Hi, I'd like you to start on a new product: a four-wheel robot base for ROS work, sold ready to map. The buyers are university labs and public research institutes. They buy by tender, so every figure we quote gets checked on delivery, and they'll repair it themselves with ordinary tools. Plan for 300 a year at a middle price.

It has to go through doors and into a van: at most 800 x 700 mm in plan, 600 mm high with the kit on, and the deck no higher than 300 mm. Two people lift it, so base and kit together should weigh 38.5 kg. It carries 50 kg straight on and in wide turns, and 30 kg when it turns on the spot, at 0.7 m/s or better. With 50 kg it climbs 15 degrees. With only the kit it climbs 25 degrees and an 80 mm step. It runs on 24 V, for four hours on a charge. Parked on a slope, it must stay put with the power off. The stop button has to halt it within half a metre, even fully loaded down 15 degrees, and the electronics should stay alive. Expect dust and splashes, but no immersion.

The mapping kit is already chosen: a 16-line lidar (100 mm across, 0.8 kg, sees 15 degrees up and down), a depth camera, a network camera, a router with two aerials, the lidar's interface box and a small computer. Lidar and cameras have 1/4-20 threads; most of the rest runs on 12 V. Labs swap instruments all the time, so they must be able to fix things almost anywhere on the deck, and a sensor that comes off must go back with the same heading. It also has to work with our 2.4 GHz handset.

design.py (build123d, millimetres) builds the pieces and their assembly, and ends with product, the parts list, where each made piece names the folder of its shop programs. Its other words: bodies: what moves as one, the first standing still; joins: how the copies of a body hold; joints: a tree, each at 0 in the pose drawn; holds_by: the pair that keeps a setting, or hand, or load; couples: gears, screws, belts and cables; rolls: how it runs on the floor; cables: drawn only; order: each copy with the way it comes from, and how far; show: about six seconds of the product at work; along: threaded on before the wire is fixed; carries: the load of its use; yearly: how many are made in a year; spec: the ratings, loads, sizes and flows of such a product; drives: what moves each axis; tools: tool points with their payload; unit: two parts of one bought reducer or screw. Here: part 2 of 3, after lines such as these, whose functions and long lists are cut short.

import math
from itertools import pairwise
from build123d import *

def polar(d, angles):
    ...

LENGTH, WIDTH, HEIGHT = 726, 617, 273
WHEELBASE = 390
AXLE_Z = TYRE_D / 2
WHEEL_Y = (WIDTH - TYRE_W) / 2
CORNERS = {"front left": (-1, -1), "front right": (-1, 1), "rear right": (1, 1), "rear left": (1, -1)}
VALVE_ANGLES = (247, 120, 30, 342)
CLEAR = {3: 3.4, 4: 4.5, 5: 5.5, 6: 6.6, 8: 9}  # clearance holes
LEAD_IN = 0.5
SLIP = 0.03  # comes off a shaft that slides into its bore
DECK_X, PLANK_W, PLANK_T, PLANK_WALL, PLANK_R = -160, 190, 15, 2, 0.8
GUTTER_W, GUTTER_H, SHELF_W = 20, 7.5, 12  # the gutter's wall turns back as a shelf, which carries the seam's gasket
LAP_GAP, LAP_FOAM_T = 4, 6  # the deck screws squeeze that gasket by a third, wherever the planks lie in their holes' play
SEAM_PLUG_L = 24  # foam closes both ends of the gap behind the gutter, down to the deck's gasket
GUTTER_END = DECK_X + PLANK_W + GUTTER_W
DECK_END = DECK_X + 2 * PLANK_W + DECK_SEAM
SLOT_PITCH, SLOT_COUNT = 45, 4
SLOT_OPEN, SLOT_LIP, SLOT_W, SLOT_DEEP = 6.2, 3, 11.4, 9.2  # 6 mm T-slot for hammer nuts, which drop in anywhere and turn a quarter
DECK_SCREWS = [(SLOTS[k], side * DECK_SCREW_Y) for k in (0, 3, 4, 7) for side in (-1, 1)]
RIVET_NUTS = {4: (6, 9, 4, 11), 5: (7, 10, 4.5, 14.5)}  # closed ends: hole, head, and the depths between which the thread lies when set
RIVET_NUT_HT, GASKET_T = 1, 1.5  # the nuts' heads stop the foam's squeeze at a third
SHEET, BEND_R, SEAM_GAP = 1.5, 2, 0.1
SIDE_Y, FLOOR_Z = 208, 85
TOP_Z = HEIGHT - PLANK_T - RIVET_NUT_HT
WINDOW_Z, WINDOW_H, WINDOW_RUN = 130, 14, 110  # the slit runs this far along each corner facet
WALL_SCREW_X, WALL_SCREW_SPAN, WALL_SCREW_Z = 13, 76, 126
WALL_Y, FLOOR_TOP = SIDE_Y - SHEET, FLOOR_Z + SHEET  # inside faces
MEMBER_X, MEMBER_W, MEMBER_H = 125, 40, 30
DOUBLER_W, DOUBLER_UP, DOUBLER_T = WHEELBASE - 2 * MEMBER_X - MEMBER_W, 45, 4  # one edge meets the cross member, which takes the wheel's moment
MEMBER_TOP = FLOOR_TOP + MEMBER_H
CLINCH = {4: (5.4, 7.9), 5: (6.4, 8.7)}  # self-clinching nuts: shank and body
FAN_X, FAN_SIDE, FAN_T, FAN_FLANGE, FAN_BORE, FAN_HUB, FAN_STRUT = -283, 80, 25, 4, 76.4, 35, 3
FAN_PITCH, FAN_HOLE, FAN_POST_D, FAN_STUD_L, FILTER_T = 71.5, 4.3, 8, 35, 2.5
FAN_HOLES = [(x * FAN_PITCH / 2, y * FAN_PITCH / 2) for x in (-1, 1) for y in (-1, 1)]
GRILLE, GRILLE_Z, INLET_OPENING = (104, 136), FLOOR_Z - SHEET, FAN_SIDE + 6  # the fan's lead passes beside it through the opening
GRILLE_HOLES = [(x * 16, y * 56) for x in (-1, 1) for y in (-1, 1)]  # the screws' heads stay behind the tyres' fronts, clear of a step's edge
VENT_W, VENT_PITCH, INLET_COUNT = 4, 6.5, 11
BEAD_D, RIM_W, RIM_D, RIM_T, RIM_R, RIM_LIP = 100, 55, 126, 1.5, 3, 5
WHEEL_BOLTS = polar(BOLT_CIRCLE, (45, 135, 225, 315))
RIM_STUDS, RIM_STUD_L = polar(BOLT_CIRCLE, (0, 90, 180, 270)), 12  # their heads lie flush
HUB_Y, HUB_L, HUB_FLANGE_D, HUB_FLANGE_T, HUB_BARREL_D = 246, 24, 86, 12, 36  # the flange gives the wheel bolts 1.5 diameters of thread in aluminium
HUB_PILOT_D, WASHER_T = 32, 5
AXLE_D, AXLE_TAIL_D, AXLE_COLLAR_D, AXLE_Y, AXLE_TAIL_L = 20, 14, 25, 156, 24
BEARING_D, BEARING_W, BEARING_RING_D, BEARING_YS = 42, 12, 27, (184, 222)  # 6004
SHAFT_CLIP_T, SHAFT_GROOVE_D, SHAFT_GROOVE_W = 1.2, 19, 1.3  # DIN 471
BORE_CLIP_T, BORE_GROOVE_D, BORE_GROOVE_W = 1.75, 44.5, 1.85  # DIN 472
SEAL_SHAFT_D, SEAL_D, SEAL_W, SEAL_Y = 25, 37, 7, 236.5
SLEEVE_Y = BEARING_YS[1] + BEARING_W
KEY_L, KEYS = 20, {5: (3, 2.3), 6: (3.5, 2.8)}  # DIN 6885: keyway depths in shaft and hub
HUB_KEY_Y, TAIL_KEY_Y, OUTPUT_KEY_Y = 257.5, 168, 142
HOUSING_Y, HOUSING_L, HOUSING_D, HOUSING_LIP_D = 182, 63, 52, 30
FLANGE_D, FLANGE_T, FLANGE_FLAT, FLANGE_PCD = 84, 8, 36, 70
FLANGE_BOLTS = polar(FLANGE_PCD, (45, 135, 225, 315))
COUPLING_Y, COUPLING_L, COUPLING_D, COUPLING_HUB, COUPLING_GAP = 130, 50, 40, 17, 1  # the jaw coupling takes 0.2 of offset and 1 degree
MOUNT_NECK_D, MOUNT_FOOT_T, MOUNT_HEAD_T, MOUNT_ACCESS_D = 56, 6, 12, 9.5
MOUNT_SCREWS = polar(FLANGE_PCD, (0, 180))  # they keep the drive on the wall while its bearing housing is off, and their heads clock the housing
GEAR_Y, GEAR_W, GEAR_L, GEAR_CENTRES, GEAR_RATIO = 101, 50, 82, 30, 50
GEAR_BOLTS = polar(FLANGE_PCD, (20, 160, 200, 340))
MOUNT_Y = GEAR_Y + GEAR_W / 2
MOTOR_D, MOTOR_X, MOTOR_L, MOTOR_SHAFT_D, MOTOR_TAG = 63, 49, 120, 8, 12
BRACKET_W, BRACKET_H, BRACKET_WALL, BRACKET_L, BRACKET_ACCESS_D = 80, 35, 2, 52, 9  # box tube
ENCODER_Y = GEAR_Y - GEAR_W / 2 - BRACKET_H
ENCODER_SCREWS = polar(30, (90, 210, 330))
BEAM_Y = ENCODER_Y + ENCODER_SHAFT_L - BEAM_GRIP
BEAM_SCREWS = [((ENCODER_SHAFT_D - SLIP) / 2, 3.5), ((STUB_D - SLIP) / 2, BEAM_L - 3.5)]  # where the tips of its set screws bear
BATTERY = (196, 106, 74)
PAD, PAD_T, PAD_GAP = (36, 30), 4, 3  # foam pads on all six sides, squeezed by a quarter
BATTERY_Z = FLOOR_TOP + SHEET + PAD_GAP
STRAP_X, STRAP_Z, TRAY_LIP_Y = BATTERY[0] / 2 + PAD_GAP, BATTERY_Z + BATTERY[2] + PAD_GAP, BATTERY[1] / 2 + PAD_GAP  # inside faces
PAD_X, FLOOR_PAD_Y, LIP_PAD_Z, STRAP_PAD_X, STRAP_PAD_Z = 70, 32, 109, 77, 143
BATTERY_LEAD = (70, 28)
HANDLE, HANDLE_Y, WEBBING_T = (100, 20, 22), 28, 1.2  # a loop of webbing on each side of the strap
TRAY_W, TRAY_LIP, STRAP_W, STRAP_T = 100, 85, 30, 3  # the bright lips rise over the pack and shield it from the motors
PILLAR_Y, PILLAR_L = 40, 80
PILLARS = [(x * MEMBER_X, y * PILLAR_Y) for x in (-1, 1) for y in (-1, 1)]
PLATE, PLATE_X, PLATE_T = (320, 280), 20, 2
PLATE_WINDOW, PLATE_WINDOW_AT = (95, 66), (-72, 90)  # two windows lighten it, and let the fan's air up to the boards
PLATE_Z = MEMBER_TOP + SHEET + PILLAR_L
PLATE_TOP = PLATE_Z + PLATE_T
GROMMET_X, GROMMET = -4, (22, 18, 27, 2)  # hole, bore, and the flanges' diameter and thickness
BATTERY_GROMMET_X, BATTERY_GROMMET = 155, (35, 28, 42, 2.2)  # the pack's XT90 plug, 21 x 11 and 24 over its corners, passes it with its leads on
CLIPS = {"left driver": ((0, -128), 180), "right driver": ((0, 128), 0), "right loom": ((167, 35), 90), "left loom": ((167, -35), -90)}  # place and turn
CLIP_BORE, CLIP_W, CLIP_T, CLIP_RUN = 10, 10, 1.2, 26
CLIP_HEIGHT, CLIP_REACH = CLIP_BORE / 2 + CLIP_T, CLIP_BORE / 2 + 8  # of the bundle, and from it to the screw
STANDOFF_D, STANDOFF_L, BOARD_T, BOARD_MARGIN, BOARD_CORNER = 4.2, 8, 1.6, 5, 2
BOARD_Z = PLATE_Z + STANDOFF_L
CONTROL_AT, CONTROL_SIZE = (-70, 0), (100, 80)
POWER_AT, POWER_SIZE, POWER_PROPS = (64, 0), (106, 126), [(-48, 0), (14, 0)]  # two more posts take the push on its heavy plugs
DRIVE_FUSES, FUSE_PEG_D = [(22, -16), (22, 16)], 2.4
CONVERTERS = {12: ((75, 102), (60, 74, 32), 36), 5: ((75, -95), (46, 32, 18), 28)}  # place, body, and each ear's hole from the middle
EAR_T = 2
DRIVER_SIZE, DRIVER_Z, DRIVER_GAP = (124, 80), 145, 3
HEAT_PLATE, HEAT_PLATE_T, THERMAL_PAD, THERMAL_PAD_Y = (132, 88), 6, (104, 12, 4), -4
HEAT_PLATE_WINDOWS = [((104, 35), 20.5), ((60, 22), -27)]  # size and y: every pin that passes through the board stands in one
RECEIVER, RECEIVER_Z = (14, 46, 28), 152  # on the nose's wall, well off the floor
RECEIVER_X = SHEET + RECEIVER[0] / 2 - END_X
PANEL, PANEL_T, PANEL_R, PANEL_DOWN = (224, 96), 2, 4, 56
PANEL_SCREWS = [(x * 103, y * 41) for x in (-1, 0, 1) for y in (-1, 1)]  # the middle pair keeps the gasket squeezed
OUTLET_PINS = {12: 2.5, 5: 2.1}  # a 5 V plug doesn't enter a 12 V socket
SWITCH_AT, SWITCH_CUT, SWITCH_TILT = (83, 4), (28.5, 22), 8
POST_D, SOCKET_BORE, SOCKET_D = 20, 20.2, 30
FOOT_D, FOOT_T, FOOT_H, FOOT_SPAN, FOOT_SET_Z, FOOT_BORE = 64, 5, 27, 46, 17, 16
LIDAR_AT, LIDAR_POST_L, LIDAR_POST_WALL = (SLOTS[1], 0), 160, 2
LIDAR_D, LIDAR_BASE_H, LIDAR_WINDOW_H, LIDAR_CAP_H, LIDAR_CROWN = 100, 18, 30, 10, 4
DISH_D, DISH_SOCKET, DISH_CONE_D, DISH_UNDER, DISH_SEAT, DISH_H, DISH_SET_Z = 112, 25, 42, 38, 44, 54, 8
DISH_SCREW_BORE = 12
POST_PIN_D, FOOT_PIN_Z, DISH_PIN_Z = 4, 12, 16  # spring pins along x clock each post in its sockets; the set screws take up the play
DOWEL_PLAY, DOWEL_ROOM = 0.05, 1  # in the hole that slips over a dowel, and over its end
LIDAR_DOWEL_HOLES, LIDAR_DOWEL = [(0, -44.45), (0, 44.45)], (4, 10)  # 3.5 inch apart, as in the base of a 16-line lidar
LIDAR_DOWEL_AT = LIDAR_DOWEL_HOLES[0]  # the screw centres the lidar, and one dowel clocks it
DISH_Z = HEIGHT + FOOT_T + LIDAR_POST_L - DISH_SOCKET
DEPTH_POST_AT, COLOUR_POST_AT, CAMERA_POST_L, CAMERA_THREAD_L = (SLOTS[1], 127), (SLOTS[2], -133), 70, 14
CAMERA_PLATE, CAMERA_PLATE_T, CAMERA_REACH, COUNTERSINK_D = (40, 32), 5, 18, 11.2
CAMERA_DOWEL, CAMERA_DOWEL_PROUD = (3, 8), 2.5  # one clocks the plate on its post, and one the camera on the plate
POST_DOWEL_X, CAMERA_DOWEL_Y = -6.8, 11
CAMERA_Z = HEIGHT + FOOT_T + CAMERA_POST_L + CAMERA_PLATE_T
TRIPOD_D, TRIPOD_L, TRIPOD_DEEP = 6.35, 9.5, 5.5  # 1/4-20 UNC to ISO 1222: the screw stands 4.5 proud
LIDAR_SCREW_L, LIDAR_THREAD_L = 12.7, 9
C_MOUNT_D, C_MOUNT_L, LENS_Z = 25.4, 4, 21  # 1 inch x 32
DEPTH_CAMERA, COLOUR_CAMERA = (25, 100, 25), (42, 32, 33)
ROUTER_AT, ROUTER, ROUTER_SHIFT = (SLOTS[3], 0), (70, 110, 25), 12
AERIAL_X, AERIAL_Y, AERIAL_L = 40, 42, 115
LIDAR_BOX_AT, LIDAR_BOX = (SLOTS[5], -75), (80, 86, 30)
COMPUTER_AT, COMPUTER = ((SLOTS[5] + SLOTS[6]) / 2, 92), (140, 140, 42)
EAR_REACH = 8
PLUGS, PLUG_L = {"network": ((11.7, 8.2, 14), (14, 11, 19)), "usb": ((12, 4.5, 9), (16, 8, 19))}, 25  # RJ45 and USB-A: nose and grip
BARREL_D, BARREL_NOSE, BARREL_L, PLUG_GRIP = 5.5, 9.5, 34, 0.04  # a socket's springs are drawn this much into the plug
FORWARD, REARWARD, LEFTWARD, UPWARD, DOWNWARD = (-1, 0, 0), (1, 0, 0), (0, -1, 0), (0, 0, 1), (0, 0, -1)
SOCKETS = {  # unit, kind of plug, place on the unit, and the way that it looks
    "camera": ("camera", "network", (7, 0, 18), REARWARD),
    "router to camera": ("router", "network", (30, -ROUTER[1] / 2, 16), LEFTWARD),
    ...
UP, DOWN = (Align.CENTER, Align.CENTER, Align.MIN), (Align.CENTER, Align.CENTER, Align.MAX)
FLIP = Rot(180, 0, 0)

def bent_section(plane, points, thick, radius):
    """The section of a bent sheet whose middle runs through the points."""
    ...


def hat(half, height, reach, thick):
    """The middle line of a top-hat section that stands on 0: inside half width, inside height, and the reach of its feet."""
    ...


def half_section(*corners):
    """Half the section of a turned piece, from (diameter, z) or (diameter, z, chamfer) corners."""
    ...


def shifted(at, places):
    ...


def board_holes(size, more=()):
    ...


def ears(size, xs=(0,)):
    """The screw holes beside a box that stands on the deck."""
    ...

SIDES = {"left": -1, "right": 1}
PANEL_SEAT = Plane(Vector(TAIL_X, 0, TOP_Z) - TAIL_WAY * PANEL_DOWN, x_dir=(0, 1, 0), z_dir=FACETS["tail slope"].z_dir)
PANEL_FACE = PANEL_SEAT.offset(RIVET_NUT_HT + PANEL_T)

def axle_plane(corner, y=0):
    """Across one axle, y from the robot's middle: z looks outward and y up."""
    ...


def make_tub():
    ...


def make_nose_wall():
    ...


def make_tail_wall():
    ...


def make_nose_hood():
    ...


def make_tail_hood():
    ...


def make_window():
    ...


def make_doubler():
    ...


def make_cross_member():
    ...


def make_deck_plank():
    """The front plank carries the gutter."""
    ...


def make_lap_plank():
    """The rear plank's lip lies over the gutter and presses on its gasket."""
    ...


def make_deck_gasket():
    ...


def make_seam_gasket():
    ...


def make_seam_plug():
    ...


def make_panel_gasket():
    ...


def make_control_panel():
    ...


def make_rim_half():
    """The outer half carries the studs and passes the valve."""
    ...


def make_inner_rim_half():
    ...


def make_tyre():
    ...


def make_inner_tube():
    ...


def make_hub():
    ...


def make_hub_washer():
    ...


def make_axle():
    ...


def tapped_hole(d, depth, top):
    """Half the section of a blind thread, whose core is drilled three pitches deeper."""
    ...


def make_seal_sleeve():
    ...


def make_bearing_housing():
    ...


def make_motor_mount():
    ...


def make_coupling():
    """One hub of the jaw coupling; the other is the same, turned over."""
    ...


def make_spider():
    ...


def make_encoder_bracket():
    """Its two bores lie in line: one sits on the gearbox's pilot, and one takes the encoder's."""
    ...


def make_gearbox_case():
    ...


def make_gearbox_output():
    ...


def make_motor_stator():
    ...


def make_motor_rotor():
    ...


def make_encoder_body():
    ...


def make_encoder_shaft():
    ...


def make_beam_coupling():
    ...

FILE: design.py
# ---------------------------------------------------------------- battery and electronics

def make_battery_tray():
    inside, lip = MEMBER_X - MEMBER_W / 2 - 2 * SHEET, TRAY_LIP_Y
    right = [(inside + SHEET / 2, SHEET / 2), (inside + SHEET / 2, MEMBER_H + SHEET / 2), (MEMBER_X + 13, MEMBER_H + SHEET / 2)]
    lips = [(-lip - SHEET / 2, TRAY_LIP), (-lip - SHEET / 2, SHEET / 2), (lip + SHEET / 2, SHEET / 2), (lip + SHEET / 2, TRAY_LIP)]
    with BuildPart() as tray:
        extrude(bent_section(Plane.XZ, [(-x, z) for x, z in reversed(right)] + right, SHEET, BEND_R), amount=TRAY_W / 2, both=True)
        extrude(bent_section(Plane.YZ, lips, SHEET, BEND_R), amount=inside - 12, both=True)
        with GridLocations(2 * MEMBER_X, PILLAR_Y, 2, 3):
            Hole(CLEAR[5] / 2)
    return tray.part


def make_battery_strap():
    height = STRAP_Z - MEMBER_TOP - SHEET
    with BuildPart() as strap:
        extrude(bent_section(Plane.XZ, hat(STRAP_X, height, MEMBER_X + 10, STRAP_T), STRAP_T, STRAP_T), amount=STRAP_W / 2, both=True)
        with GridLocations(2 * MEMBER_X, 0, 2, 1):
            Hole(CLEAR[5] / 2)
    return strap.part


def rounded_plate(size, thick, radius, holes=(), d=0):
    with BuildPart() as plate:
        with BuildSketch():
            RectangleRounded(size[0], size[1], radius)
            for place in holes:
                with Locations(place):
                    Circle(d / 2, mode=Mode.SUBTRACT)
        extrude(amount=thick)
    return plate.part


def make_battery_pad():
    return rounded_plate(PAD, PAD_T, 2)


def make_battery():
    with BuildPart() as pack:
        Box(*BATTERY, align=UP)
        fillet(pack.edges(), 4)
        with Locations((*BATTERY_LEAD, BATTERY[2])):
            Box(14, 18, 8, align=UP)  # the leads leave the protection board here
        length, width, height = HANDLE
        for side in SIDES.values():
            loop = [(x * length / 2, BATTERY[2] + z) for x, z in ((-1, -1), (-1, height), (1, height), (1, -1))]
            extrude(bent_section(Plane.XZ.offset(side * HANDLE_Y), loop, WEBBING_T, height / 2), amount=width / 2, both=True)
    return pack.part


BOARD_POSTS = shifted(CONTROL_AT, board_holes(CONTROL_SIZE)) + shifted(POWER_AT, board_holes(POWER_SIZE, POWER_PROPS))
CONVERTER_SCREWS = [(x + side * reach, y) for (x, y), _, reach in CONVERTERS.values() for side in (-1, 1)]
CLIP_SCREWS = [shifted(at, polar(2 * CLIP_REACH, [turn]))[0] for at, turn in CLIPS.values()]


def make_electronics_plate():
    with BuildPart() as plate:
        with BuildSketch():
            with Locations((PLATE_X, 0)):
                RectangleRounded(*PLATE, 10)
            with Locations(*[(PLATE_WINDOW_AT[0], side * PLATE_WINDOW_AT[1]) for side in SIDES.values()]):
                RectangleRounded(*PLATE_WINDOW, 10, mode=Mode.SUBTRACT)
            for places, d in ((PILLARS, CLEAR[5]), (BOARD_POSTS, STANDOFF_D), (CONVERTER_SCREWS + CLIP_SCREWS, CLINCH[4][0]),
                              ([(GROMMET_X, 0)], GROMMET[0]), ([(BATTERY_GROMMET_X, 0)], BATTERY_GROMMET[0])):
                with Locations(*places):
                    Circle(d / 2, mode=Mode.SUBTRACT)
        extrude(amount=PLATE_T)
    return plate.part


def bare_board(size, props=()):
    return rounded_plate(size, BOARD_T, BOARD_CORNER, board_holes(size, props), 3.2)


def make_control_board():
    return bare_board(CONTROL_SIZE)


def make_power_board():
    with BuildPart() as board:
        add(bare_board(POWER_SIZE, POWER_PROPS))
        with Locations(*DRIVE_FUSES):
            Hole(FUSE_PEG_D / 2)
    return board.part


def make_driver_board():
    return bare_board(DRIVER_SIZE)


HEAT_PLATE_SCREWS = [(side * WALL_SCREW_SPAN / 2, WALL_SCREW_Z - DRIVER_Z) for side in (-1, 1)]


def make_heat_plate():
    with BuildPart() as plate:
        with BuildSketch():
            RectangleRounded(*HEAT_PLATE, 4)
            for size, y in HEAT_PLATE_WINDOWS:
                with Locations((0, y)):
                    RectangleRounded(*size, 2, mode=Mode.SUBTRACT)
        extrude(amount=HEAT_PLATE_T)
        with Locations(*board_holes(DRIVER_SIZE)):
            Hole(3 / 2)  # M3
        with Locations(*HEAT_PLATE_SCREWS):
            Hole(5 / 2)  # M5
    return plate.part


def make_thermal_pad():
    return rounded_plate(THERMAL_PAD, THERMAL_PAD[2], 2)


def make_converter(volts):
    _, (length, width, height), reach = CONVERTERS[volts]
    with BuildPart() as converter:
        add(rounded_plate((2 * reach + 10, 16), EAR_T, 4, [(-reach, 0), (reach, 0)], CLEAR[4]))
        Box(length, width, height, align=UP)
        with Locations((0, 0, height)), GridLocations(0, 6, 1, int(width / 6) - 1):  # cooling ribs
            Box(length, 3, height / 3, mode=Mode.SUBTRACT)
    return converter.part


def make_receiver():
    with BuildPart() as receiver:
        Box(*RECEIVER, align=UP)
        fillet(receiver.edges().filter_by(Axis.Z), 3)
        with Locations((0, RECEIVER[1] / 3)):
            Cylinder(1.5, 36, align=DOWN)  # aerial, behind the window
    return receiver.part


def make_inlet_grille():
    """It closes the floor's opening from below, and carries filter and fan on four pressed-in studs."""
    with BuildPart() as grille:
        with BuildSketch():
            RectangleRounded(*GRILLE, 10)
            for k in range(INLET_COUNT):
                y = (k - (INLET_COUNT - 1) / 2) * VENT_PITCH
                with Locations((0, y)):
                    SlotOverall(round(math.sqrt(FAN_BORE**2 - 4 * y**2) - 2), VENT_W, mode=Mode.SUBTRACT)
            for places, d in ((FAN_HOLES, 4), (GRILLE_HOLES, CLEAR[4])):
                with Locations(*places):
                    Circle(d / 2, mode=Mode.SUBTRACT)
        extrude(amount=SHEET)
    return grille.part


def make_fan_frame():
    """The air leaves between the struts, at z = 0. Its corners are closed by posts, so the nuts may clamp both flanges."""
    with BuildPart() as frame:
        with BuildSketch(Plane.XY, Plane.XY.offset(FAN_T - FAN_FLANGE)):
            RectangleRounded(FAN_SIDE, FAN_SIDE, 3.5)
        extrude(amount=FAN_FLANGE)
        with BuildSketch():
            Circle(FAN_SIDE / 2 - 0.2)
            with Locations(*FAN_HOLES):
                Circle(FAN_POST_D / 2)
            for angle in (45, 135):  # ribs
                Rectangle(FAN_PITCH * math.sqrt(2), 2, rotation=angle)
        extrude(amount=FAN_T)
        Hole(FAN_BORE / 2)
        with Locations(*FAN_HOLES):
            Hole(FAN_HOLE / 2)
        with BuildSketch():
            Circle(FAN_HUB / 2)
            for angle in (0, 90):
                Rectangle(FAN_BORE + 1, 4, rotation=angle)
        extrude(amount=FAN_STRUT)
    return frame.part


def make_fan_rotor():
    low, high = FAN_STRUT + 0.4, FAN_T - 0.5
    with BuildPart() as rotor:
        with Locations((0, 0, (low + high) / 2)):
            with PolarLocations(FAN_BORE / 4 + 5, 7):  # flat blades
                Box(FAN_BORE / 2 - 10, 24, 1.2, rotation=(40, 0, 0))
            Cylinder(FAN_HUB / 2, high - low)
            Cylinder(FAN_BORE / 2 - 1, high - low, mode=Mode.INTERSECT)
    return rotor.part


def make_fan_filter():
    with BuildPart() as screen:  # the frame without its mesh
        add(rounded_plate((FAN_SIDE, FAN_SIDE), FILTER_T, 3.5, FAN_HOLES, FAN_HOLE))
        Hole(FAN_BORE / 2)
    return screen.part


# ---------------------------------------------------------------- switches and sockets, with the panel's front at z = 0

def make_stop_body():
    with BuildPart() as body:
        revolve(half_section((0, -13), (22, -13), (22, 0), (29.5, 0), (29.5, 11, 1.2), (18.3, 11), (18.3, 5), (0, 5)), Axis.Z)
    return body.part


def make_stop_head():
    with BuildPart() as head:
        with Locations((0, 0, 20)):
            Cylinder(15, 19, align=UP)
        fillet(head.edges().group_by(Axis.Z)[-1], 9.5)
        fillet(head.edges().group_by(Axis.Z)[0], 1.5)
        with Locations((0, 0, 10.2)):
            Cylinder(9, 12, align=UP)
    return head.part


def make_stop_nut():
    with BuildPart() as nut:
        with BuildSketch(Plane.XY.offset(-PANEL_T)):
            Circle(14.5)
            Circle(11, mode=Mode.SUBTRACT)
            with PolarLocations(14.5, 12):
                Circle(1.5, mode=Mode.SUBTRACT)
        extrude(amount=-6)
    return nut.part


def make_stop_contacts():
    with BuildPart() as contacts:
        with Locations((0, 0, -13)):
            Box(29.5, 29.5, 6, align=DOWN)
            fillet(contacts.edges().filter_by(Axis.Z), 2)
            Box(38, 9.7, 34, align=DOWN)
        with Locations((0, 0, -47)), GridLocations(28, 0, 2, 1):  # terminal screws
            Cylinder(3, 3, mode=Mode.SUBTRACT)
    return contacts.part


def make_switch_housing():
    length, width = SWITCH_CUT
    with BuildPart() as housing:
        Box(31, 25, 2.2, align=UP)
        fillet(housing.edges().filter_by(Axis.Z), 1)
        Box(length - 0.3, width - 0.3, 17, align=DOWN)
        with BuildSketch(Plane.XZ):  # snap wedges
            Polygon((length / 2 - 0.2, -PANEL_T), (length / 2 - 0.2, -11), (length / 2 + 0.6, -PANEL_T - 1), (length / 2 + 0.6, -PANEL_T), align=None)
            mirror(about=Plane.YZ)
        extrude(amount=5, both=True)
        with Locations((0, 0, -5.6)):
            Box(length - 2.3, width - 1.7, 10, align=UP, mode=Mode.SUBTRACT)
        with Locations(Location((0, 0, 1.1), (90, 0, 0))):
            Cylinder(0.65, width - 0.8, mode=Mode.SUBTRACT)
        with Locations((5, 0, -17)), GridLocations(10, 11, 2, 2):  # push-on tabs
            Box(0.8, 6.3, 9, align=DOWN)
    return housing.part


def make_switch_rocker():
    r = SWITCH_CUT[0] / 2 - 1.3
    rise = 1.4 + r * math.tan(math.radians(SWITCH_TILT))
    with BuildPart() as rocker:
        with BuildSketch(Plane.XZ):
            Circle(r)
            Polygon((0, 1.4), (-r, rise), (-r, -2), (r, -2), (r, rise), align=None, mode=Mode.INTERSECT)
        extrude(amount=SWITCH_CUT[1] / 2 - 1, both=True)
        Cylinder(0.6, SWITCH_CUT[1] - 0.9, rotation=(90, 0, 0))
    return rocker.part


def make_panel_nut(d, flats, height):
    with BuildPart() as nut:
        with BuildSketch():
            RegularPolygon(flats / 2, 6, major_radius=False)
            Circle(d / 2, mode=Mode.SUBTRACT)
        extrude(amount=height)
    return nut.part


def make_outlet(volts):
    pin = OUTLET_PINS[volts]
    with BuildPart() as outlet:
        revolve(half_section((0, -14), (12, -14), (12, 0), (13.8, 0), (13.8, 2, 0.5), (6.3, 2), (6.3, -8), (pin, -8), (pin, 1, 0.5), (0, 1)), Axis.Z)
        with Locations((0, 0, -14)), GridLocations(6, 0, 2, 1):  # solder tags
            Box(0.4, 2.2, 4.5, align=DOWN)
    return outlet.part


def make_outlet_cap():
    with BuildPart() as cap:  # without its tether
        revolve(half_section((0, 0), (3, 0), (3, -5), (6.5, -5, 0.5), (6.5, 0), (14, 0), (14, 3, 1), (0, 3)), Axis.Z)
    return cap.part


def make_barrel_plug():
    with BuildPart() as plug:
        revolve(half_section((0, -0.5), (2.46, -0.5), (2.46, -BARREL_NOSE), (BARREL_D, -BARREL_NOSE, 0.3), (BARREL_D, 0), (11, 0, 0.5), (11, 22), (6, 26), (5, BARREL_L), (0, BARREL_L)), Axis.Z)
    return plug.part


def make_flat_plug(kind):
    nose, grip = PLUGS[kind]
    with BuildPart() as plug:
        Box(*grip, align=UP)
        fillet(plug.edges().filter_by(Axis.Z), 2.5)
        Box(*nose, align=DOWN)
        Cylinder(3.5, PLUG_L, align=UP)
        if kind == "network":  # the latch is a springy arm with a barb
            with Locations((0, nose[1] / 2 - 1.2, 0)):
                Box(nose[0], 0.8, nose[2] - 2, align=DOWN, mode=Mode.SUBTRACT)
            with Locations((0, nose[1] / 2, 0)):
                Box(nose[0], 2, 0.5, align=DOWN, mode=Mode.SUBTRACT)
            extrude(latch_barb(), amount=3, both=True)
    return plug.part


def latch_barb():
    top = PLUGS["network"][0][1] / 2
    with BuildSketch(Plane.YZ) as barb:
        Polygon((top, -2), (top, -6), (top + 0.6, -2), align=None)
    return barb.sketch


def socket_plane(name):
    _, _, at, way = SOCKETS[name]
    return Plane(at, x_dir=Vector(UPWARD).cross(Vector(way)), z_dir=way)


def sockets(unit):
    """The room that the plugs take in one unit of the kit."""
    with BuildPart() as room:
        for name, (owner, kind, _, _) in SOCKETS.items():
            if owner != unit:
                continue
            with Locations(socket_plane(name)):
                if kind == "barrel":
                    Cylinder((BARREL_D - PLUG_GRIP) / 2, BARREL_NOSE, align=DOWN)
                    continue
                wide, high, deep = PLUGS[kind][0]
                Box(wide, high - PLUG_GRIP * (kind == "usb"), deep, align=DOWN)
                if kind == "network":
                    with Locations((0, high / 2, -2)):
                        Box(6.4, 1.6, 5, align=DOWN)
    return room.part


def make_gx_socket(pins):
    """It goes in from behind, so its flange lies on the panel's back."""
    with BuildPart() as socket:
        back = -PANEL_T
        revolve(half_section((0, back - 7.5), (16, back - 7.5), (16, back - 2.5), (19, back - 2.5), (19, back), (16, back), (16, back + 11.5, 0.4), (13.2, back + 11.5),
                             (13.2, back + 1), (0, back + 1)), Axis.Z)
        with Locations((0, 0, back - 12)), PolarLocations(3.8, pins):
            Cylinder(0.75, 21.5, align=UP)
    return socket.part


def make_gx_cap():
    with BuildPart() as cap:  # without its tether
        revolve(half_section((0, 9.5), (15.8, 9.5), (15.8, 3, 0.5), (20, 3), (20, 12, 1), (0, 12)), Axis.Z)
    return cap.part


def make_gx_plug():
    with BuildPart() as plug:
        revolve(half_section((0, 8), (13, 8), (13, 9.5), (16, 9.5), (16, 4), (18.5, 4, 0.5), (18.5, 13, 0.5), (15, 13), (15, 26), (11, 31), (11, 37), (0, 37)), Axis.Z)
    return plug.part


def make_gauge():
    with BuildPart() as gauge:
        revolve(half_section((0, -24), (16, -24, LEAD_IN), (16, 0), (21, 0), (21, 4, 1), (17, 4), (17, 3.5), (0, 3.5)), Axis.Z)
        with BuildSketch(Plane.XZ):  # snap wedges
            Polygon((7.5, -PANEL_T), (7.5, -11), (8.6, -PANEL_T - 1), (8.6, -PANEL_T), align=None)
            mirror(about=Plane.YZ)
        extrude(amount=1.5, both=True)
        with Locations((0, 0, -24)), GridLocations(6, 0, 2, 1):
            Box(0.5, 2.8, 5, align=DOWN)
    return gauge.part


# ---------------------------------------------------------------- kit on the deck

def set_screw_hole(z):
    with BuildSketch(Plane.XZ) as hole:
        with Locations((0, z)):
            Circle(5 / 2)  # M5
    return hole.sketch


def pin_hole(z):
    with BuildSketch(Plane.YZ) as hole:
        with Locations((0, z)):
            Circle(POST_PIN_D / 2)
    return hole.sketch


def drilled_hole(d, depth):
    """A blind hole with the drill's point, down from z = 0."""
    with BuildPart() as hole:
        revolve(half_section((0, 0), (d, 0), (d, -depth), (0, -depth - 0.3 * d)), Axis.Z)
    return hole.part


def make_post_foot():
    with BuildPart() as foot:
        revolve(half_section((FOOT_BORE, 0), (FOOT_D, 0, LEAD_IN), (FOOT_D, FOOT_T, LEAD_IN), (SOCKET_D, FOOT_T), (SOCKET_D, FOOT_H, 1), (SOCKET_BORE, FOOT_H, LEAD_IN),
                             (SOCKET_BORE, FOOT_T), (FOOT_BORE, FOOT_T)), Axis.Z)
        with GridLocations(0, FOOT_SPAN, 1, 2):
            Hole(CLEAR[5] / 2)
        extrude(set_screw_hole(FOOT_SET_Z), amount=SOCKET_D, mode=Mode.SUBTRACT)
        extrude(pin_hole(FOOT_PIN_Z), amount=SOCKET_D, both=True, mode=Mode.SUBTRACT)
    return foot.part


POST_PIN_ZS = (FOOT_PIN_Z - FOOT_T, LIDAR_POST_L - DISH_SOCKET + DISH_PIN_Z)


def make_lidar_post():
    with BuildPart() as post:
        with BuildSketch():
            Circle(POST_D / 2)
            Circle(POST_D / 2 - LIDAR_POST_WALL, mode=Mode.SUBTRACT)
        extrude(amount=LIDAR_POST_L)
        for z in POST_PIN_ZS:
            extrude(pin_hole(z), amount=POST_D, both=True, mode=Mode.SUBTRACT)
    return post.part


def make_lidar_dish():
    recess = LIDAR_D + 1
    with BuildPart() as dish:
        revolve(half_section((SOCKET_BORE, 0, LEAD_IN), (SOCKET_D, 0, 1), (SOCKET_D, DISH_SOCKET), (DISH_CONE_D, DISH_UNDER), (DISH_D, DISH_UNDER, 3), (DISH_D, DISH_H, 1),
                             (recess, DISH_H, LEAD_IN), (recess, DISH_SEAT), (CLEAR[6], DISH_SEAT), (CLEAR[6], DISH_UNDER), (DISH_SCREW_BORE, DISH_UNDER),
                             (DISH_SCREW_BORE, DISH_SOCKET), (SOCKET_BORE, DISH_SOCKET)), Axis.Z)
        extrude(set_screw_hole(DISH_SET_Z), amount=SOCKET_D, mode=Mode.SUBTRACT)
        extrude(pin_hole(DISH_PIN_Z), amount=SOCKET_D, both=True, mode=Mode.SUBTRACT)
        with Locations(LIDAR_DOWEL_AT):
            Hole(LIDAR_DOWEL[0] / 2)
    return dish.part


def make_lidar_base():
    with BuildPart() as base:
        Cylinder(LIDAR_D / 2, LIDAR_BASE_H, align=UP)
        chamfer(base.edges().group_by(Axis.Z)[0], 1)
        Hole(TRIPOD_D / 2, LIDAR_THREAD_L)
        with Locations(*LIDAR_DOWEL_HOLES):
            Hole((LIDAR_DOWEL[0] + DOWEL_PLAY) / 2, LIDAR_DOWEL[1] - (DISH_SEAT - DISH_UNDER) + DOWEL_ROOM)
        with Locations(Plane((LIDAR_D / 2, 0, LIDAR_BASE_H - 4), z_dir=(1, 0, 0))):
            Cylinder(3.5, 16)  # cable outlet
    return base.part


def make_lidar_window():
    with BuildPart() as window:
        Cylinder(LIDAR_D / 2 - 0.5, LIDAR_WINDOW_H, align=UP)
    return window.part


def make_lidar_cap():
    with BuildPart() as cap:
        with BuildSketch(Plane.XZ) as section:
            with BuildLine():
                Polyline((0, LIDAR_CAP_H + LIDAR_CROWN), (0, 0), (LIDAR_D / 2, 0), (LIDAR_D / 2, LIDAR_CAP_H))
                TangentArc((0, LIDAR_CAP_H + LIDAR_CROWN), (LIDAR_D / 2, LIDAR_CAP_H), tangent=(1, 0))
            make_face()
            fillet(section.vertices().sort_by_distance((LIDAR_D / 2, LIDAR_CAP_H))[0], 8)
        revolve(axis=Axis.Z)
    return cap.part


DOWEL_SUNK = CAMERA_DOWEL[1] - CAMERA_DOWEL_PROUD


def make_camera_post():
    with BuildPart() as post:
        Cylinder(POST_D / 2, CAMERA_POST_L, align=UP)
        chamfer(post.edges().filter_by(GeomType.CIRCLE), LEAD_IN)
        revolve(tapped_hole(5, CAMERA_THREAD_L, CAMERA_POST_L), Axis.Z, mode=Mode.SUBTRACT)
        extrude(pin_hole(POST_PIN_ZS[0]), amount=POST_D, both=True, mode=Mode.SUBTRACT)
        with Locations((POST_DOWEL_X, 0, CAMERA_POST_L)):
            add(drilled_hole(CAMERA_DOWEL[0], DOWEL_SUNK + DOWEL_ROOM), mode=Mode.SUBTRACT)
    return post.part


def make_camera_plate():
    with BuildPart() as plate:
        with BuildSketch():
            with Locations((CAMERA_REACH / 2, 0)):
                RectangleRounded(*CAMERA_PLATE, 6)
        extrude(amount=CAMERA_PLATE_T)
        with Locations((0, 0, CAMERA_PLATE_T)):
            CounterSinkHole(CLEAR[5] / 2, COUNTERSINK_D / 2, counter_sink_angle=90)
        with Locations((CAMERA_REACH, 0)):
            Hole(CLEAR[6] / 2)
        with Locations((CAMERA_REACH, CAMERA_DOWEL_Y)):
            Hole(CAMERA_DOWEL[0] / 2)
        with Locations(Pos(POST_DOWEL_X, 0) * FLIP):
            add(drilled_hole(CAMERA_DOWEL[0] + DOWEL_PLAY, CAMERA_DOWEL_PROUD + DOWEL_ROOM / 2), mode=Mode.SUBTRACT)
    return plate.part


def make_depth_camera():
    deep, wide, high = DEPTH_CAMERA
    front = Plane((-deep / 2 - 4, 0, high / 2), x_dir=(0, 1, 0), z_dir=(1, 0, 0))
    with BuildPart() as camera:
        with BuildSketch(front):
            SlotOverall(wide, high)
        extrude(amount=deep)
        fillet(camera.faces().sort_by(Axis.X)[-1].edges(), 4)
        with BuildSketch(front):  # two imagers, the projector and the colour lens
            with Locations((-32, 0), (-17, 0), (10, 0), (33, 0)):
                Circle(4.5)
        extrude(amount=1, mode=Mode.SUBTRACT)
        Hole(TRIPOD_D / 2, TRIPOD_DEEP)
        with Locations((0, -CAMERA_DOWEL_Y)):
            Hole((CAMERA_DOWEL[0] + DOWEL_PLAY) / 2, CAMERA_DOWEL[1] - CAMERA_PLATE_T + DOWEL_ROOM)
    return camera.part


COLOUR_FRONT = 7 - COLOUR_CAMERA[0]  # from its tripod thread


def make_colour_camera():
    with BuildPart() as camera:
        with Locations((COLOUR_FRONT + COLOUR_CAMERA[0] / 2, 0)):
            Box(*COLOUR_CAMERA, align=UP)
        fillet(camera.edges().filter_by(Axis.Y).group_by(Axis.Z)[-1], 9)
        Hole(TRIPOD_D / 2, TRIPOD_DEEP)
        with Locations((0, CAMERA_DOWEL_Y)):
            Hole((CAMERA_DOWEL[0] + DOWEL_PLAY) / 2, CAMERA_DOWEL[1] - CAMERA_PLATE_T + DOWEL_ROOM)
        add(sockets("camera"), mode=Mode.SUBTRACT)
    return camera.part


def make_lens_mount():
    with BuildPart() as mount:
        revolve(half_section((0, 0), (22, 0), (22, 9), (29, 9, 1), (29, LENS_Z), (C_MOUNT_D, LENS_Z), (C_MOUNT_D, LENS_Z - 6), (0, LENS_Z - 6)), Axis.Z)
    return mount.part


def make_lens():
    with BuildPart() as lens:
        revolve(half_section((0, -C_MOUNT_L), (C_MOUNT_D, -C_MOUNT_L), (C_MOUNT_D, 0), (33, 0, 1), (33, 8), (36, 8), (36, 16), (33, 16), (33, 22), (36, 22), (36, 38, 1), (30, 38), (24, 34), (0, 35)), Axis.Z)
    return lens.part


def eared_box(unit, size, holes, shift=0):
    """A housing with ears for the deck's slots."""
    with BuildPart() as box:
        with Locations((shift, 0)):
            Box(*size, align=UP)
        fillet(box.edges().filter_by(Axis.Z), 5)
        fillet(box.edges().group_by(Axis.Z)[-1], 2)
        with BuildSketch():
            with Locations(*holes):
                RectangleRounded(20, 2 * EAR_REACH + 2, 3)
                Circle(CLEAR[5] / 2, mode=Mode.SUBTRACT)
        extrude(amount=EAR_T)
        add(sockets(unit), mode=Mode.SUBTRACT)
    return box.part


COMPUTER_EARS = ears(COMPUTER, (-SLOT_PITCH / 2, SLOT_PITCH / 2))


def make_router():
    with BuildPart() as router:
        add(eared_box("router", ROUTER, ears(ROUTER), ROUTER_SHIFT))
        with Locations((AERIAL_X, 0, ROUTER[2])), GridLocations(0, 2 * AERIAL_Y, 1, 2):
            Cylinder(6, 24, align=UP)
            Cone(5.5, 4.5, AERIAL_L, align=UP)
        fillet(router.edges().group_by(Axis.Z)[-1], 3)
    return router.part


def make_lidar_box():
    return eared_box("box", LIDAR_BOX, ears(LIDAR_BOX))


def make_computer():
    with BuildPart() as computer:
        add(eared_box("computer", COMPUTER, COMPUTER_EARS))
        with Locations((0, 0, COMPUTER[2])), GridLocations(0, 8, 1, 15):  # fins
            Box(COMPUTER[0], 4, 14, mode=Mode.SUBTRACT)
    return computer.part


# ---------------------------------------------------------------- standard parts

def make_screw(kind, d, length):
    """Cap, button, countersunk or set screw; the face under a cap or button head is at z = 0, and so is the top of the other two."""
    key = {3: 2.5, 4: 3, 5: 4, 6: 5, TRIPOD_D: 4.8}[d]
    with BuildPart() as screw:
        Cylinder(d / 2, length, align=DOWN)
        chamfer(screw.edges().group_by(Axis.Z)[0], min(0.12 * d, 0.6))
        top = {"cap": d, "button": 0.55 * d}.get(kind, 0)
        if kind == "cap":
            head = {3: 5.5, 4: 7, 5: 8.5, 6: 10, TRIPOD_D: 9.5}[d]
            revolve(half_section((0, 0), (head, 0), (head, top, 0.1 * d), (0, top)), Axis.Z)
        elif kind == "button":
            with BuildSketch(Plane.XZ):
                with BuildLine():
                    Polyline((0.38 * d, top), (0, top), (0, 0), (0.95 * d, 0), (0.95 * d, 0.08 * d))
                    RadiusArc((0.38 * d, top), (0.95 * d, 0.08 * d), 1.2 * d)
                make_face()
            revolve(axis=Axis.Z)
        elif kind == "countersunk":
            Cone(d / 2, 1.12 * d, 0.62 * d, align=DOWN)
        with BuildSketch(Plane.XY.offset(top)):
            RegularPolygon({"cap": key, "set": d / 2}.get(kind, 0.6 * d) / 2, 6, major_radius=False)
        extrude(amount=-0.4 * d, mode=Mode.SUBTRACT)
    return screw.part


def make_ring(bore, outside, height):
    with BuildPart() as ring:
        revolve(half_section((bore, 0), (outside, 0), (outside, height), (bore, height)), Axis.Z)
    return ring.part


def make_inner_ring():
    with BuildPart() as ring:
        revolve(half_section((AXLE_D, 0, 0.3), (BEARING_RING_D, 0), (BEARING_RING_D, BEARING_W), (AXLE_D, BEARING_W, 0.3)), Axis.Z)
    return ring.part


def make_outer_ring():
    bore, shield, w = BEARING_RING_D + 0.2, 34, BEARING_W
    with BuildPart() as ring:
        revolve(half_section((bore, 0.3), (shield, 0.3), (shield, 0), (BEARING_D, 0, 0.3), (BEARING_D, w, 0.3), (shield, w), (shield, w - 0.3), (bore, w - 0.3)), Axis.Z)
    return ring.part


def make_clinch_nut(d):
    shank, body = CLINCH[d]
    with BuildPart() as nut:
        revolve(half_section((d, -0.9), (shank, -0.9), (shank, 0), (body, 0), (body, 2), (d, 2)), Axis.Z)
    return nut.part


def make_rivet_nut(d):
    hole, head, neck, floor = RIVET_NUTS[d]
    with BuildPart() as nut:  # at its set length, without the collar that folds out behind the sheet
        revolve(half_section((0, -floor - 2), (hole - 0.1, -floor - 2, 0.4), (hole - 0.1, 0), (head, 0), (head, RIVET_NUT_HT), (d + 0.6, RIVET_NUT_HT),
                             (d + 0.6, -neck), (d, -neck), (d, -floor), (0, -floor)), Axis.Z)
    return nut.part


def make_flange_bolt(length):
    """M8, DIN 6921."""
    with BuildPart() as bolt:
        revolve(half_section((0, -length), (8, -length, 0.6), (8, 0), (18, 0), (18, 1.2), (13, 2.3), (0, 2.3)), Axis.Z)
        with BuildSketch():
            RegularPolygon(13 / 2, 6, major_radius=False)
        extrude(amount=8.1)
    return bolt.part

def make_cable_clip():
    """A P-clip drawn shut: the bundle runs along y, and the screw stands at +x."""
    with BuildPart() as clip:
        with BuildSketch(Plane.XZ):
            Rectangle(CLIP_REACH + CLIP_W / 2, 2 * CLIP_T, align=(Align.MIN, Align.MIN))
            with Locations((0, CLIP_HEIGHT)):
                Circle(CLIP_HEIGHT)
                Circle(CLIP_BORE / 2, mode=Mode.SUBTRACT)
        extrude(amount=CLIP_W / 2, both=True)
        fillet(clip.edges().filter_by(Axis.Z).group_by(Axis.X)[-1], 4)
        with Locations((CLIP_REACH, 0)):
            Hole(4.4 / 2)
    return clip.part


def make_pillar():
    with BuildPart() as pillar:
        with BuildSketch():
            RegularPolygon(5, 6, major_radius=False)
        extrude(amount=PILLAR_L)
        Cylinder(5 / 2, 8, align=DOWN)
        with Locations((0, 0, PILLAR_L)):
            Hole(5 / 2, 10)
    return pillar.part


def make_slot_nut():
    """A hammer nut, turned tight in a slot that runs along x. Two round corners let it turn, and the neck's square ones stop it."""
    width, length, under, neck = 5.8, 10, 3.1, 1.3
    with BuildPart() as nut:
        for across, height in ((length, -under), (width, neck)):
            with BuildSketch() as plan:
                Rectangle(width, across)
                fillet([corner for corner in plan.vertices() if corner.X * corner.Y > 0], 2.6)
            extrude(amount=height)
        Hole(5 / 2)
    return nut.part


def make_dowel(d, length):
    with BuildPart() as dowel:
        Cylinder(d / 2, length, align=UP)
        chamfer(dowel.edges().filter_by(GeomType.CIRCLE), 0.1 * d)
    return dowel.part


def make_spring_pin():
    with BuildPart() as pin:
        Cylinder(POST_PIN_D / 2, SOCKET_D, align=DOWN)
        chamfer(pin.edges().filter_by(GeomType.CIRCLE), 0.4)
        Hole(POST_PIN_D / 2 - 0.8)
        with Locations((0, -POST_PIN_D / 2)):
            Box(0.5, POST_PIN_D, SOCKET_D, align=DOWN, mode=Mode.SUBTRACT)
    return pin.part


def make_stud(d, length):
    with BuildPart() as stud:  # its flush head isn't drawn
        revolve(half_section((0, 0), (d, 0), (d, length, 0.12 * d), (0, length)), Axis.Z)
    return stud.part


def make_lock_nut(d):
    flats, height, collar = {4: (7, 3.2, 5), 5: (8, 4.7, 6.2)}[d]
    with BuildPart() as nut:
        add(make_panel_nut(d, flats, height))
        revolve(half_section((d, 0), (flats - 0.5, 0), (flats - 0.5, collar, 0.5), (d, collar)), Axis.Z)
    return nut.part


def make_grommet(hole, bore, lip, flange):
    under = -PLATE_T - flange
    with BuildPart() as grommet:
        revolve(half_section((bore, under, 0.4), (lip, under, 0.8), (lip, -PLATE_T), (hole, -PLATE_T), (hole, 0), (lip, 0), (lip, flange, 0.8), (bore, flange, 0.4)), Axis.Z)
    return grommet.part


def make_key(size):
    with BuildPart() as key:
        with BuildSketch():
            SlotOverall(KEY_L, size)
        extrude(amount=size)
        chamfer(key.edges().group_by(Axis.Z)[0] + key.edges().group_by(Axis.Z)[-1], 0.3)
    return key.part


def make_shaft_circlip():
    inner = SHAFT_GROOVE_D / 2
    with BuildPart() as ring:
        with BuildSketch():
            with Locations((0, 0.5)):
                Circle(inner + 2.1)
            with Locations((0, -inner - 1)):
                Rectangle(11.6, 6)  # lugs
            Circle(inner + 4, mode=Mode.INTERSECT)
            Circle(inner, mode=Mode.SUBTRACT)
            Rectangle(3.6, AXLE_D, align=(Align.CENTER, Align.MAX), mode=Mode.SUBTRACT)
            with Locations((-3.8, -10.9), (3.8, -10.9)):
                Circle(1, mode=Mode.SUBTRACT)
        extrude(amount=SHAFT_CLIP_T)
    return ring.part


def make_bore_circlip():
    outer = BORE_GROOVE_D / 2
    with BuildPart() as ring:
        with BuildSketch():
            Circle(outer)
            with Locations((0, -0.8)):
                Circle(outer - 3.3, mode=Mode.SUBTRACT)
            with Locations((0, 3.5 - outer)):
                Rectangle(17, 7)  # lugs
            Circle(outer, mode=Mode.INTERSECT)
            Rectangle(7.1, BEARING_D, align=(Align.CENTER, Align.MAX), mode=Mode.SUBTRACT)
            with Locations((-6, -17.9), (6, -17.9)):
                Circle(1.25, mode=Mode.SUBTRACT)
        extrude(amount=BORE_CLIP_T)
    return ring.part


def make_shaft_seal():
    """As sold, so its rubber is oversize in the bore and its lips are tight on the sleeve. The air side is at z = 0."""
    d, outside, w = SEAL_SHAFT_D - 0.4, SEAL_D + 0.2, SEAL_W
    with BuildPart() as seal:
        revolve(half_section((d + 3, 0), (outside, 0, 0.6), (outside, w, 0.6), (outside - 3.5, w), (outside - 3.5, 2), (d + 4, 2), (d + 5, w - 1), (d + 3, w - 0.4), (d, w - 2),
                             (d + 2.8, 2), (d, 0.7), (d, 0.3)), Axis.Z)
    return seal.part


# ---------------------------------------------------------------- places


def on_axles(y, piece, turned=False):
    """A copy on each axle, y from the robot's middle; turned: at the angle of its wheel."""
    return [axle_plane(c, y).location * Rot(0, 0, a * turned) * piece for c, a in zip(CORNERS.values(), VALVE_ANGLES)]


def round_axles(y, places, piece, turned=False):
    return [axle_plane(c, y).location * Rot(0, 0, a * turned) * Pos(*p) * piece for c, a in zip(CORNERS.values(), VALVE_ANGLES) for p in places]


def key_seat(shaft_d, key):
    return Pos(shaft_d / 2 - KEYS[key][0], 0, 0) * Rot(0, 90, 0)


def at_level(z, places, piece):
    return [Pos(x, y, z) * piece for x, y in places]


def on_panel(places, piece):
    return [PANEL_FACE.location * Pos(*p) * piece for p in places]


# x points along the motor, toward the robot's middle, and y up
GEARS = [Plane((along * WHEELBASE / 2, side * GEAR_Y, AXLE_Z), x_dir=(-along, 0, 0), z_dir=(0, along, 0)).location for along, side in CORNERS.values()]
MOTORS = [gear * Pos(MOTOR_X, GEAR_CENTRES, 0) * Rot(0, 90, 0) for gear in GEARS]
# z points from the side wall into the body, and y up
WALLS = [Plane((WALL_SCREW_X, side * WALL_Y, DRIVER_Z), x_dir=(side, 0, 0), z_dir=(0, -side, 0)).location for side in SIDES.values()]
DRIVER_BOARD_Z = HEAT_PLATE_T + DRIVER_GAP
TRAY_PADS = [place for end, side in CORNERS.values() for place in (
    Pos(end * PAD_X, side * FLOOR_PAD_Y, FLOOR_TOP + SHEET), Pos(end * PAD_X, side * TRAY_LIP_Y, LIP_PAD_Z) * Rot(90 * side, 0, 0))]
STRAP_PADS = [place for end in (-1, 1) for place in (
    Pos(end * STRAP_PAD_X, 0, STRAP_Z - PAD_T), Pos(end * STRAP_X, 0, STRAP_PAD_Z) * Rot(0, -90 * end, 0))]
SEAM_PLUGS = [(GUTTER_END, side * (SIDE_Y - SEAM_PLUG_L / 2)) for side in SIDES.values()]
FAN_TOP = FLOOR_Z + FILTER_T + FAN_T
FAN = Pos(FAN_X, 0, FAN_TOP) * FLIP
FAN_STUDS, FAN_SCREWS = shifted((FAN_X, 0), FAN_HOLES), shifted((FAN_X, 0), GRILLE_HOLES)
CLIP_PLACES = {name: Pos(*at, PLATE_TOP) * Rot(0, 0, turn) for name, (at, turn) in CLIPS.items()}
POSTS = [LIDAR_AT, DEPTH_POST_AT, COLOUR_POST_AT]
CAMERA_PLATES = [Pos(*DEPTH_POST_AT, CAMERA_Z - CAMERA_PLATE_T) * Rot(0, 0, 180), Pos(*COLOUR_POST_AT, CAMERA_Z - CAMERA_PLATE_T)]
DEPTH_CAMERA_AT = (DEPTH_POST_AT[0] - CAMERA_REACH, DEPTH_POST_AT[1], CAMERA_Z)
COLOUR_CAMERA_AT = (COLOUR_POST_AT[0] + CAMERA_REACH, COLOUR_POST_AT[1], CAMERA_Z)
LENS_MOUNT = Pos(COLOUR_CAMERA_AT) * Pos(COLOUR_FRONT, 0, COLOUR_CAMERA[2] / 2 + 2) * Rot(0, -90, 0)
LIDAR_Z = DISH_Z + DISH_SEAT
FOOT_SCREWS = [p for at in POSTS for p in shifted(at, [(0, -FOOT_SPAN / 2), (0, FOOT_SPAN / 2)])]
EAR_SCREWS = shifted(ROUTER_AT, ears(ROUTER)) + shifted(LIDAR_BOX_AT, ears(LIDAR_BOX)) + shifted(COMPUTER_AT, COMPUTER_EARS)
SWITCH = PANEL_FACE.location * Pos(*SWITCH_AT) * Rot(0, 0, 90)
UNITS = {"camera": COLOUR_CAMERA_AT, "router": (*ROUTER_AT, HEIGHT), "box": (*LIDAR_BOX_AT, HEIGHT), "computer": (*COMPUTER_AT, HEIGHT)}
PLUGGED = {name: Pos(UNITS[unit]) * socket_plane(name).location for name, (unit, *_) in SOCKETS.items()}
PLUGS_OF = {kind: [name for name in SOCKETS if SOCKETS[name][1] == kind] for kind in ("network", "usb", "barrel")}

if __name__ == "__main__":
    here = Location()
    seam_plug, coupling, key_5, camera_post = make_seam_plug(), make_coupling(), make_key(5), make_camera_post()
    inner_ring, outer_ring = make_inner_ring(), make_outer_ring()
    cap_3x6, cap_3x10, cap_5x10, cap_5x12 = (make_screw("cap", d, length) for d, length in ((3, 6), (3, 10), (5, 10), (5, 12)))
    button_4x8, button_5x8, set_5x5, tripod = make_screw("button", 4, 8), make_screw("button", 5, 8), make_screw("set", 5, 5), make_screw("cap", TRIPOD_D, TRIPOD_L)
    spacer, pad, cap_5x16 = make_ring(3.2, 6, DRIVER_GAP), make_battery_pad(), make_screw("cap", 5, 16)
    case, stator, rotor, outputs = make_gearbox_case(), make_motor_stator(), make_motor_rotor(), on_axles(GEAR_Y, make_gearbox_output(), True)
    heat_plate, thermal_pad, driver, camera_plate = make_heat_plate(), make_thermal_pad(), make_driver_board(), make_camera_plate()
    countersunk, member = make_screw("countersunk", 5, 16), make_cross_member()
    set_4x5, barrel, network, usb = make_screw("set", 4, 5), make_barrel_plug(), make_flat_plug("network"), make_flat_plug("usb")
    sideways, dowel, clip = Rot(90, 0, 0), make_dowel(*CAMERA_DOWEL), make_cable_clip()
    hub_screw = Pos(0, 0, COUPLING_HUB / 2) * sideways * Pos(0, 0, (AXLE_TAIL_D - SLIP) / 2 + 10) * make_screw("set", 5, 10)
    post_pin = Pos(SOCKET_D / 2, 0, 0) * Rot(0, 90, 0) * make_spring_pin()
    assembly = Compound(children=[
        here * make_tub(),  # Tub-1
        here * make_nose_wall(),  # Nose wall-1
        here * make_nose_hood(),  # Nose hood-1
        here * make_tail_wall(),  # Tail wall-1
        here * make_tail_hood(),  # Tail hood-1
        *on_axles(WALL_Y - DOUBLER_T, make_doubler()),  # Doubler
        *at_level(FLOOR_TOP, [(-MEMBER_X, 0), (MEMBER_X, 0)], member),  # Cross member
        Pos(0, 0, WINDOW_Z) * make_window(),  # Window-1
        *at_level(TOP_Z, DECK_SCREWS, make_rivet_nut(5)),  # Rivet nut
        *on_panel([(*p, -PANEL_T - RIVET_NUT_HT) for p in PANEL_SCREWS], make_rivet_nut(4)),  # Panel rivet nut
        *at_level(MEMBER_TOP - SHEET, PILLARS + [(-MEMBER_X, 0), (MEMBER_X, 0)], FLIP * make_clinch_nut(5)),  # Clinch nut M5
        Pos(0, 0, TOP_Z) * make_deck_gasket(),  # Deck gasket-1
        Pos(DECK_X, 0, HEIGHT - PLANK_T) * make_deck_plank(),  # Deck plank-1
        Pos(GUTTER_END - SHELF_W / 2, 0, HEIGHT - PLANK_T + GUTTER_H) * make_seam_gasket(),  # Seam gasket-1
        *at_level(HEIGHT - PLANK_T + (GUTTER_H + LAP_GAP) / 2, SEAM_PLUGS, Rot(0, 90, 0) * seam_plug),  # Seam plug
        Pos(DECK_END, 0, HEIGHT - PLANK_T) * Rot(0, 0, 180) * make_lap_plank(),  # Lap plank-1
        *at_level(HEIGHT - SLOT_DEEP, DECK_SCREWS, make_screw("cap", 5, 20)),  # Deck screw

        *on_axles(HOUSING_Y, make_bearing_housing()),  # Bearing housing
        *round_axles(0, [(0, 0, y) for y in BEARING_YS], outer_ring),  # Bearing outer ring
        *round_axles(0, [(0, 0, y) for y in BEARING_YS], inner_ring),  # Bearing inner ring
        *on_axles(BEARING_YS[1] - BORE_CLIP_T, make_bore_circlip()),  # Bore circlip
        *on_axles(BEARING_YS[0] - SHAFT_CLIP_T, make_shaft_circlip()),  # Shaft circlip
        *on_axles(SEAL_Y + SEAL_W, FLIP * make_shaft_seal()),  # Shaft seal
        *on_axles(AXLE_Y, make_axle(), True),  # Axle
        *on_axles(SLEEVE_Y, make_seal_sleeve()),  # Seal sleeve
        *on_axles(HUB_KEY_Y, key_seat(AXLE_D, 6) * make_key(6), True),  # Hub key
        *on_axles(TAIL_KEY_Y, key_seat(AXLE_TAIL_D, 5) * key_5, True),  # Axle key
        *round_axles(SIDE_Y + FLANGE_T, FLANGE_BOLTS, make_screw("cap", 6, 25)),  # Housing screw
        *on_axles(MOUNT_Y, make_motor_mount()),  # Motor mount
        *round_axles(SIDE_Y, MOUNT_SCREWS, cap_5x16),  # Mount screw
        *round_axles(MOUNT_Y + MOUNT_FOOT_T, GEAR_BOLTS, cap_5x16),  # Gearbox screw
        *on_axles(COUPLING_Y, coupling, True),  # Coupling
        *on_axles(COUPLING_Y + COUPLING_L, FLIP * coupling, True),  # Coupling
        *on_axles(COUPLING_Y + COUPLING_L / 2, make_spider(), True),  # Coupling spider
        *on_axles(OUTPUT_KEY_Y, key_seat(AXLE_TAIL_D, 5) * key_5, True),  # Output key
        *on_axles(COUPLING_Y, hub_screw, True),  # Coupling set screw
        *on_axles(COUPLING_Y + COUPLING_L, FLIP * hub_screw, True),  # Coupling set screw
        *[gear * case for gear in GEARS[::2]],  # Gearbox case LH
        *outputs[::2],  # Gearbox output LH
        *[motor * stator for motor in MOTORS[::2]],  # Motor stator LH
        *[motor * rotor for motor in MOTORS[::2]],  # Motor rotor LH
        *[gear * case for gear in GEARS[1::2]],  # Gearbox case RH
        *outputs[1::2],  # Gearbox output RH
        *[motor * stator for motor in MOTORS[1::2]],  # Motor stator RH
        *[motor * rotor for motor in MOTORS[1::2]],  # Motor rotor RH
        *on_axles(GEAR_Y - GEAR_W / 2, Rot(0, 180, 0) * make_encoder_bracket()),  # Encoder bracket
        *round_axles(GEAR_Y - GEAR_W / 2 - BRACKET_WALL, GEAR_BOLTS[::2], FLIP * cap_5x10),  # Bracket screw
        *on_axles(ENCODER_Y, make_encoder_body()),  # Encoder body
        *on_axles(ENCODER_Y, make_encoder_shaft()),  # Encoder shaft
        *round_axles(ENCODER_Y + BRACKET_WALL, ENCODER_SCREWS, cap_3x6),  # Encoder screw
        *on_axles(BEAM_Y, make_beam_coupling()),  # Beam coupling
        *round_axles(BEAM_Y, [(0, r + 5, z) for r, z in BEAM_SCREWS], Rot(-90, 0, 0) * set_4x5),  # Beam set screw
        *on_axles(HUB_Y, make_hub(), True),  # Hub
        *on_axles(WHEEL_Y, make_rim_half(), True),  # Rim half
        *on_axles(WHEEL_Y, FLIP * make_inner_rim_half(), True),  # Inner rim half
        *round_axles(WHEEL_Y + RIM_T, RIM_STUDS, FLIP * make_stud(5, RIM_STUD_L), True),  # Rim stud
        *round_axles(WHEEL_Y - RIM_T, RIM_STUDS, FLIP * make_lock_nut(5), True),  # Rim nut
        *on_axles(WHEEL_Y, make_tyre(), True),  # Tyre
        *on_axles(WHEEL_Y, make_inner_tube(), True),  # Inner tube
        *round_axles(WHEEL_Y + RIM_T, WHEEL_BOLTS, make_flange_bolt(16), True),  # Wheel bolt
        *on_axles(HUB_Y + HUB_L, make_hub_washer()),  # Hub washer
        *on_axles(HUB_Y + HUB_L + WASHER_T, make_flange_bolt(20), True),  # Axle bolt

        Pos(0, 0, FLOOR_TOP) * make_battery_tray(),  # Battery tray-1
        *[place * pad for place in TRAY_PADS + STRAP_PADS],  # Battery pad
        Pos(0, 0, BATTERY_Z) * make_battery(),  # Battery-1
        Pos(0, 0, MEMBER_TOP + SHEET) * make_battery_strap(),  # Battery strap-1
        *at_level(MEMBER_TOP + SHEET + STRAP_T, [(-MEMBER_X, 0), (MEMBER_X, 0)], cap_5x10),  # Strap screw
        *at_level(MEMBER_TOP + SHEET, PILLARS, make_pillar()),  # Pillar
        Pos(0, 0, PLATE_Z) * make_electronics_plate(),  # Electronics plate-1
        *at_level(PLATE_TOP, PILLARS, cap_5x10),  # Plate screw
        Pos(GROMMET_X, 0, PLATE_TOP) * make_grommet(*GROMMET),  # Grommet-1
        Pos(BATTERY_GROMMET_X, 0, PLATE_TOP) * make_grommet(*BATTERY_GROMMET),  # Battery grommet-1
        *at_level(PLATE_Z, BOARD_POSTS, make_ring(3, STANDOFF_D, STANDOFF_L)),  # Standoff
        *at_level(PLATE_Z, CONVERTER_SCREWS + CLIP_SCREWS, FLIP * make_clinch_nut(4)),  # Clinch nut M4
        Pos(*CONTROL_AT, BOARD_Z) * make_control_board(),  # Control board-1
        Pos(*POWER_AT, BOARD_Z) * make_power_board(),  # Power board-1
        *at_level(BOARD_Z + BOARD_T, BOARD_POSTS, cap_3x6),  # Board screw
        Pos(*CONVERTERS[12][0], PLATE_TOP) * make_converter(12),  # Converter 12 V-1
        Pos(*CONVERTERS[5][0], PLATE_TOP) * make_converter(5),  # Converter 5 V-1
        *at_level(PLATE_TOP + EAR_T, CONVERTER_SCREWS, button_4x8),  # Converter screw
        *[place * clip for place in CLIP_PLACES.values()],  # Cable clip
        *at_level(PLATE_TOP + 2 * CLIP_T, CLIP_SCREWS, button_4x8),  # Clip screw
        Pos(RECEIVER_X, 0, RECEIVER_Z) * make_receiver(),  # Receiver-1
        Pos(FAN_X, 0, GRILLE_Z) * make_inlet_grille(),  # Inlet grille-1
        *at_level(GRILLE_Z, FAN_STUDS, make_stud(4, FAN_STUD_L)),  # Fan stud
        Pos(FAN_X, 0, FLOOR_Z) * make_fan_filter(),  # Fan filter-1
        FAN * make_fan_frame(),  # Fan frame-1
        FAN * make_fan_rotor(),  # Fan rotor-1
        *at_level(FAN_TOP, FAN_STUDS, make_lock_nut(4)),  # Fan nut
        *at_level(FLOOR_TOP, FAN_SCREWS, make_clinch_nut(4)),  # Floor nut
        *at_level(GRILLE_Z, FAN_SCREWS, FLIP * button_4x8),  # Fan screw
        *[wall * heat_plate for wall in WALLS],  # Heat plate
        *[wall * Pos(0, THERMAL_PAD_Y, HEAT_PLATE_T) * thermal_pad for wall in WALLS],  # Thermal pad
        *[wall * Pos(*p, HEAT_PLATE_T) * spacer for wall in WALLS for p in board_holes(DRIVER_SIZE)],  # Driver spacer
        *[wall * Pos(0, 0, DRIVER_BOARD_Z) * driver for wall in WALLS],  # Driver board
        *[wall * Pos(*p, DRIVER_BOARD_Z + BOARD_T) * cap_3x10 for wall in WALLS for p in board_holes(DRIVER_SIZE)],  # Driver screw
        *[wall * Pos(*p, -SHEET) * FLIP * button_5x8 for wall in WALLS for p in HEAT_PLATE_SCREWS],  # Wall screw

        PANEL_SEAT.location * make_panel_gasket(),  # Panel gasket-1
        PANEL_SEAT.offset(RIVET_NUT_HT).location * make_control_panel(),  # Control panel-1
        *on_panel(PANEL_SCREWS, make_screw("button", 4, 12)),  # Panel screw
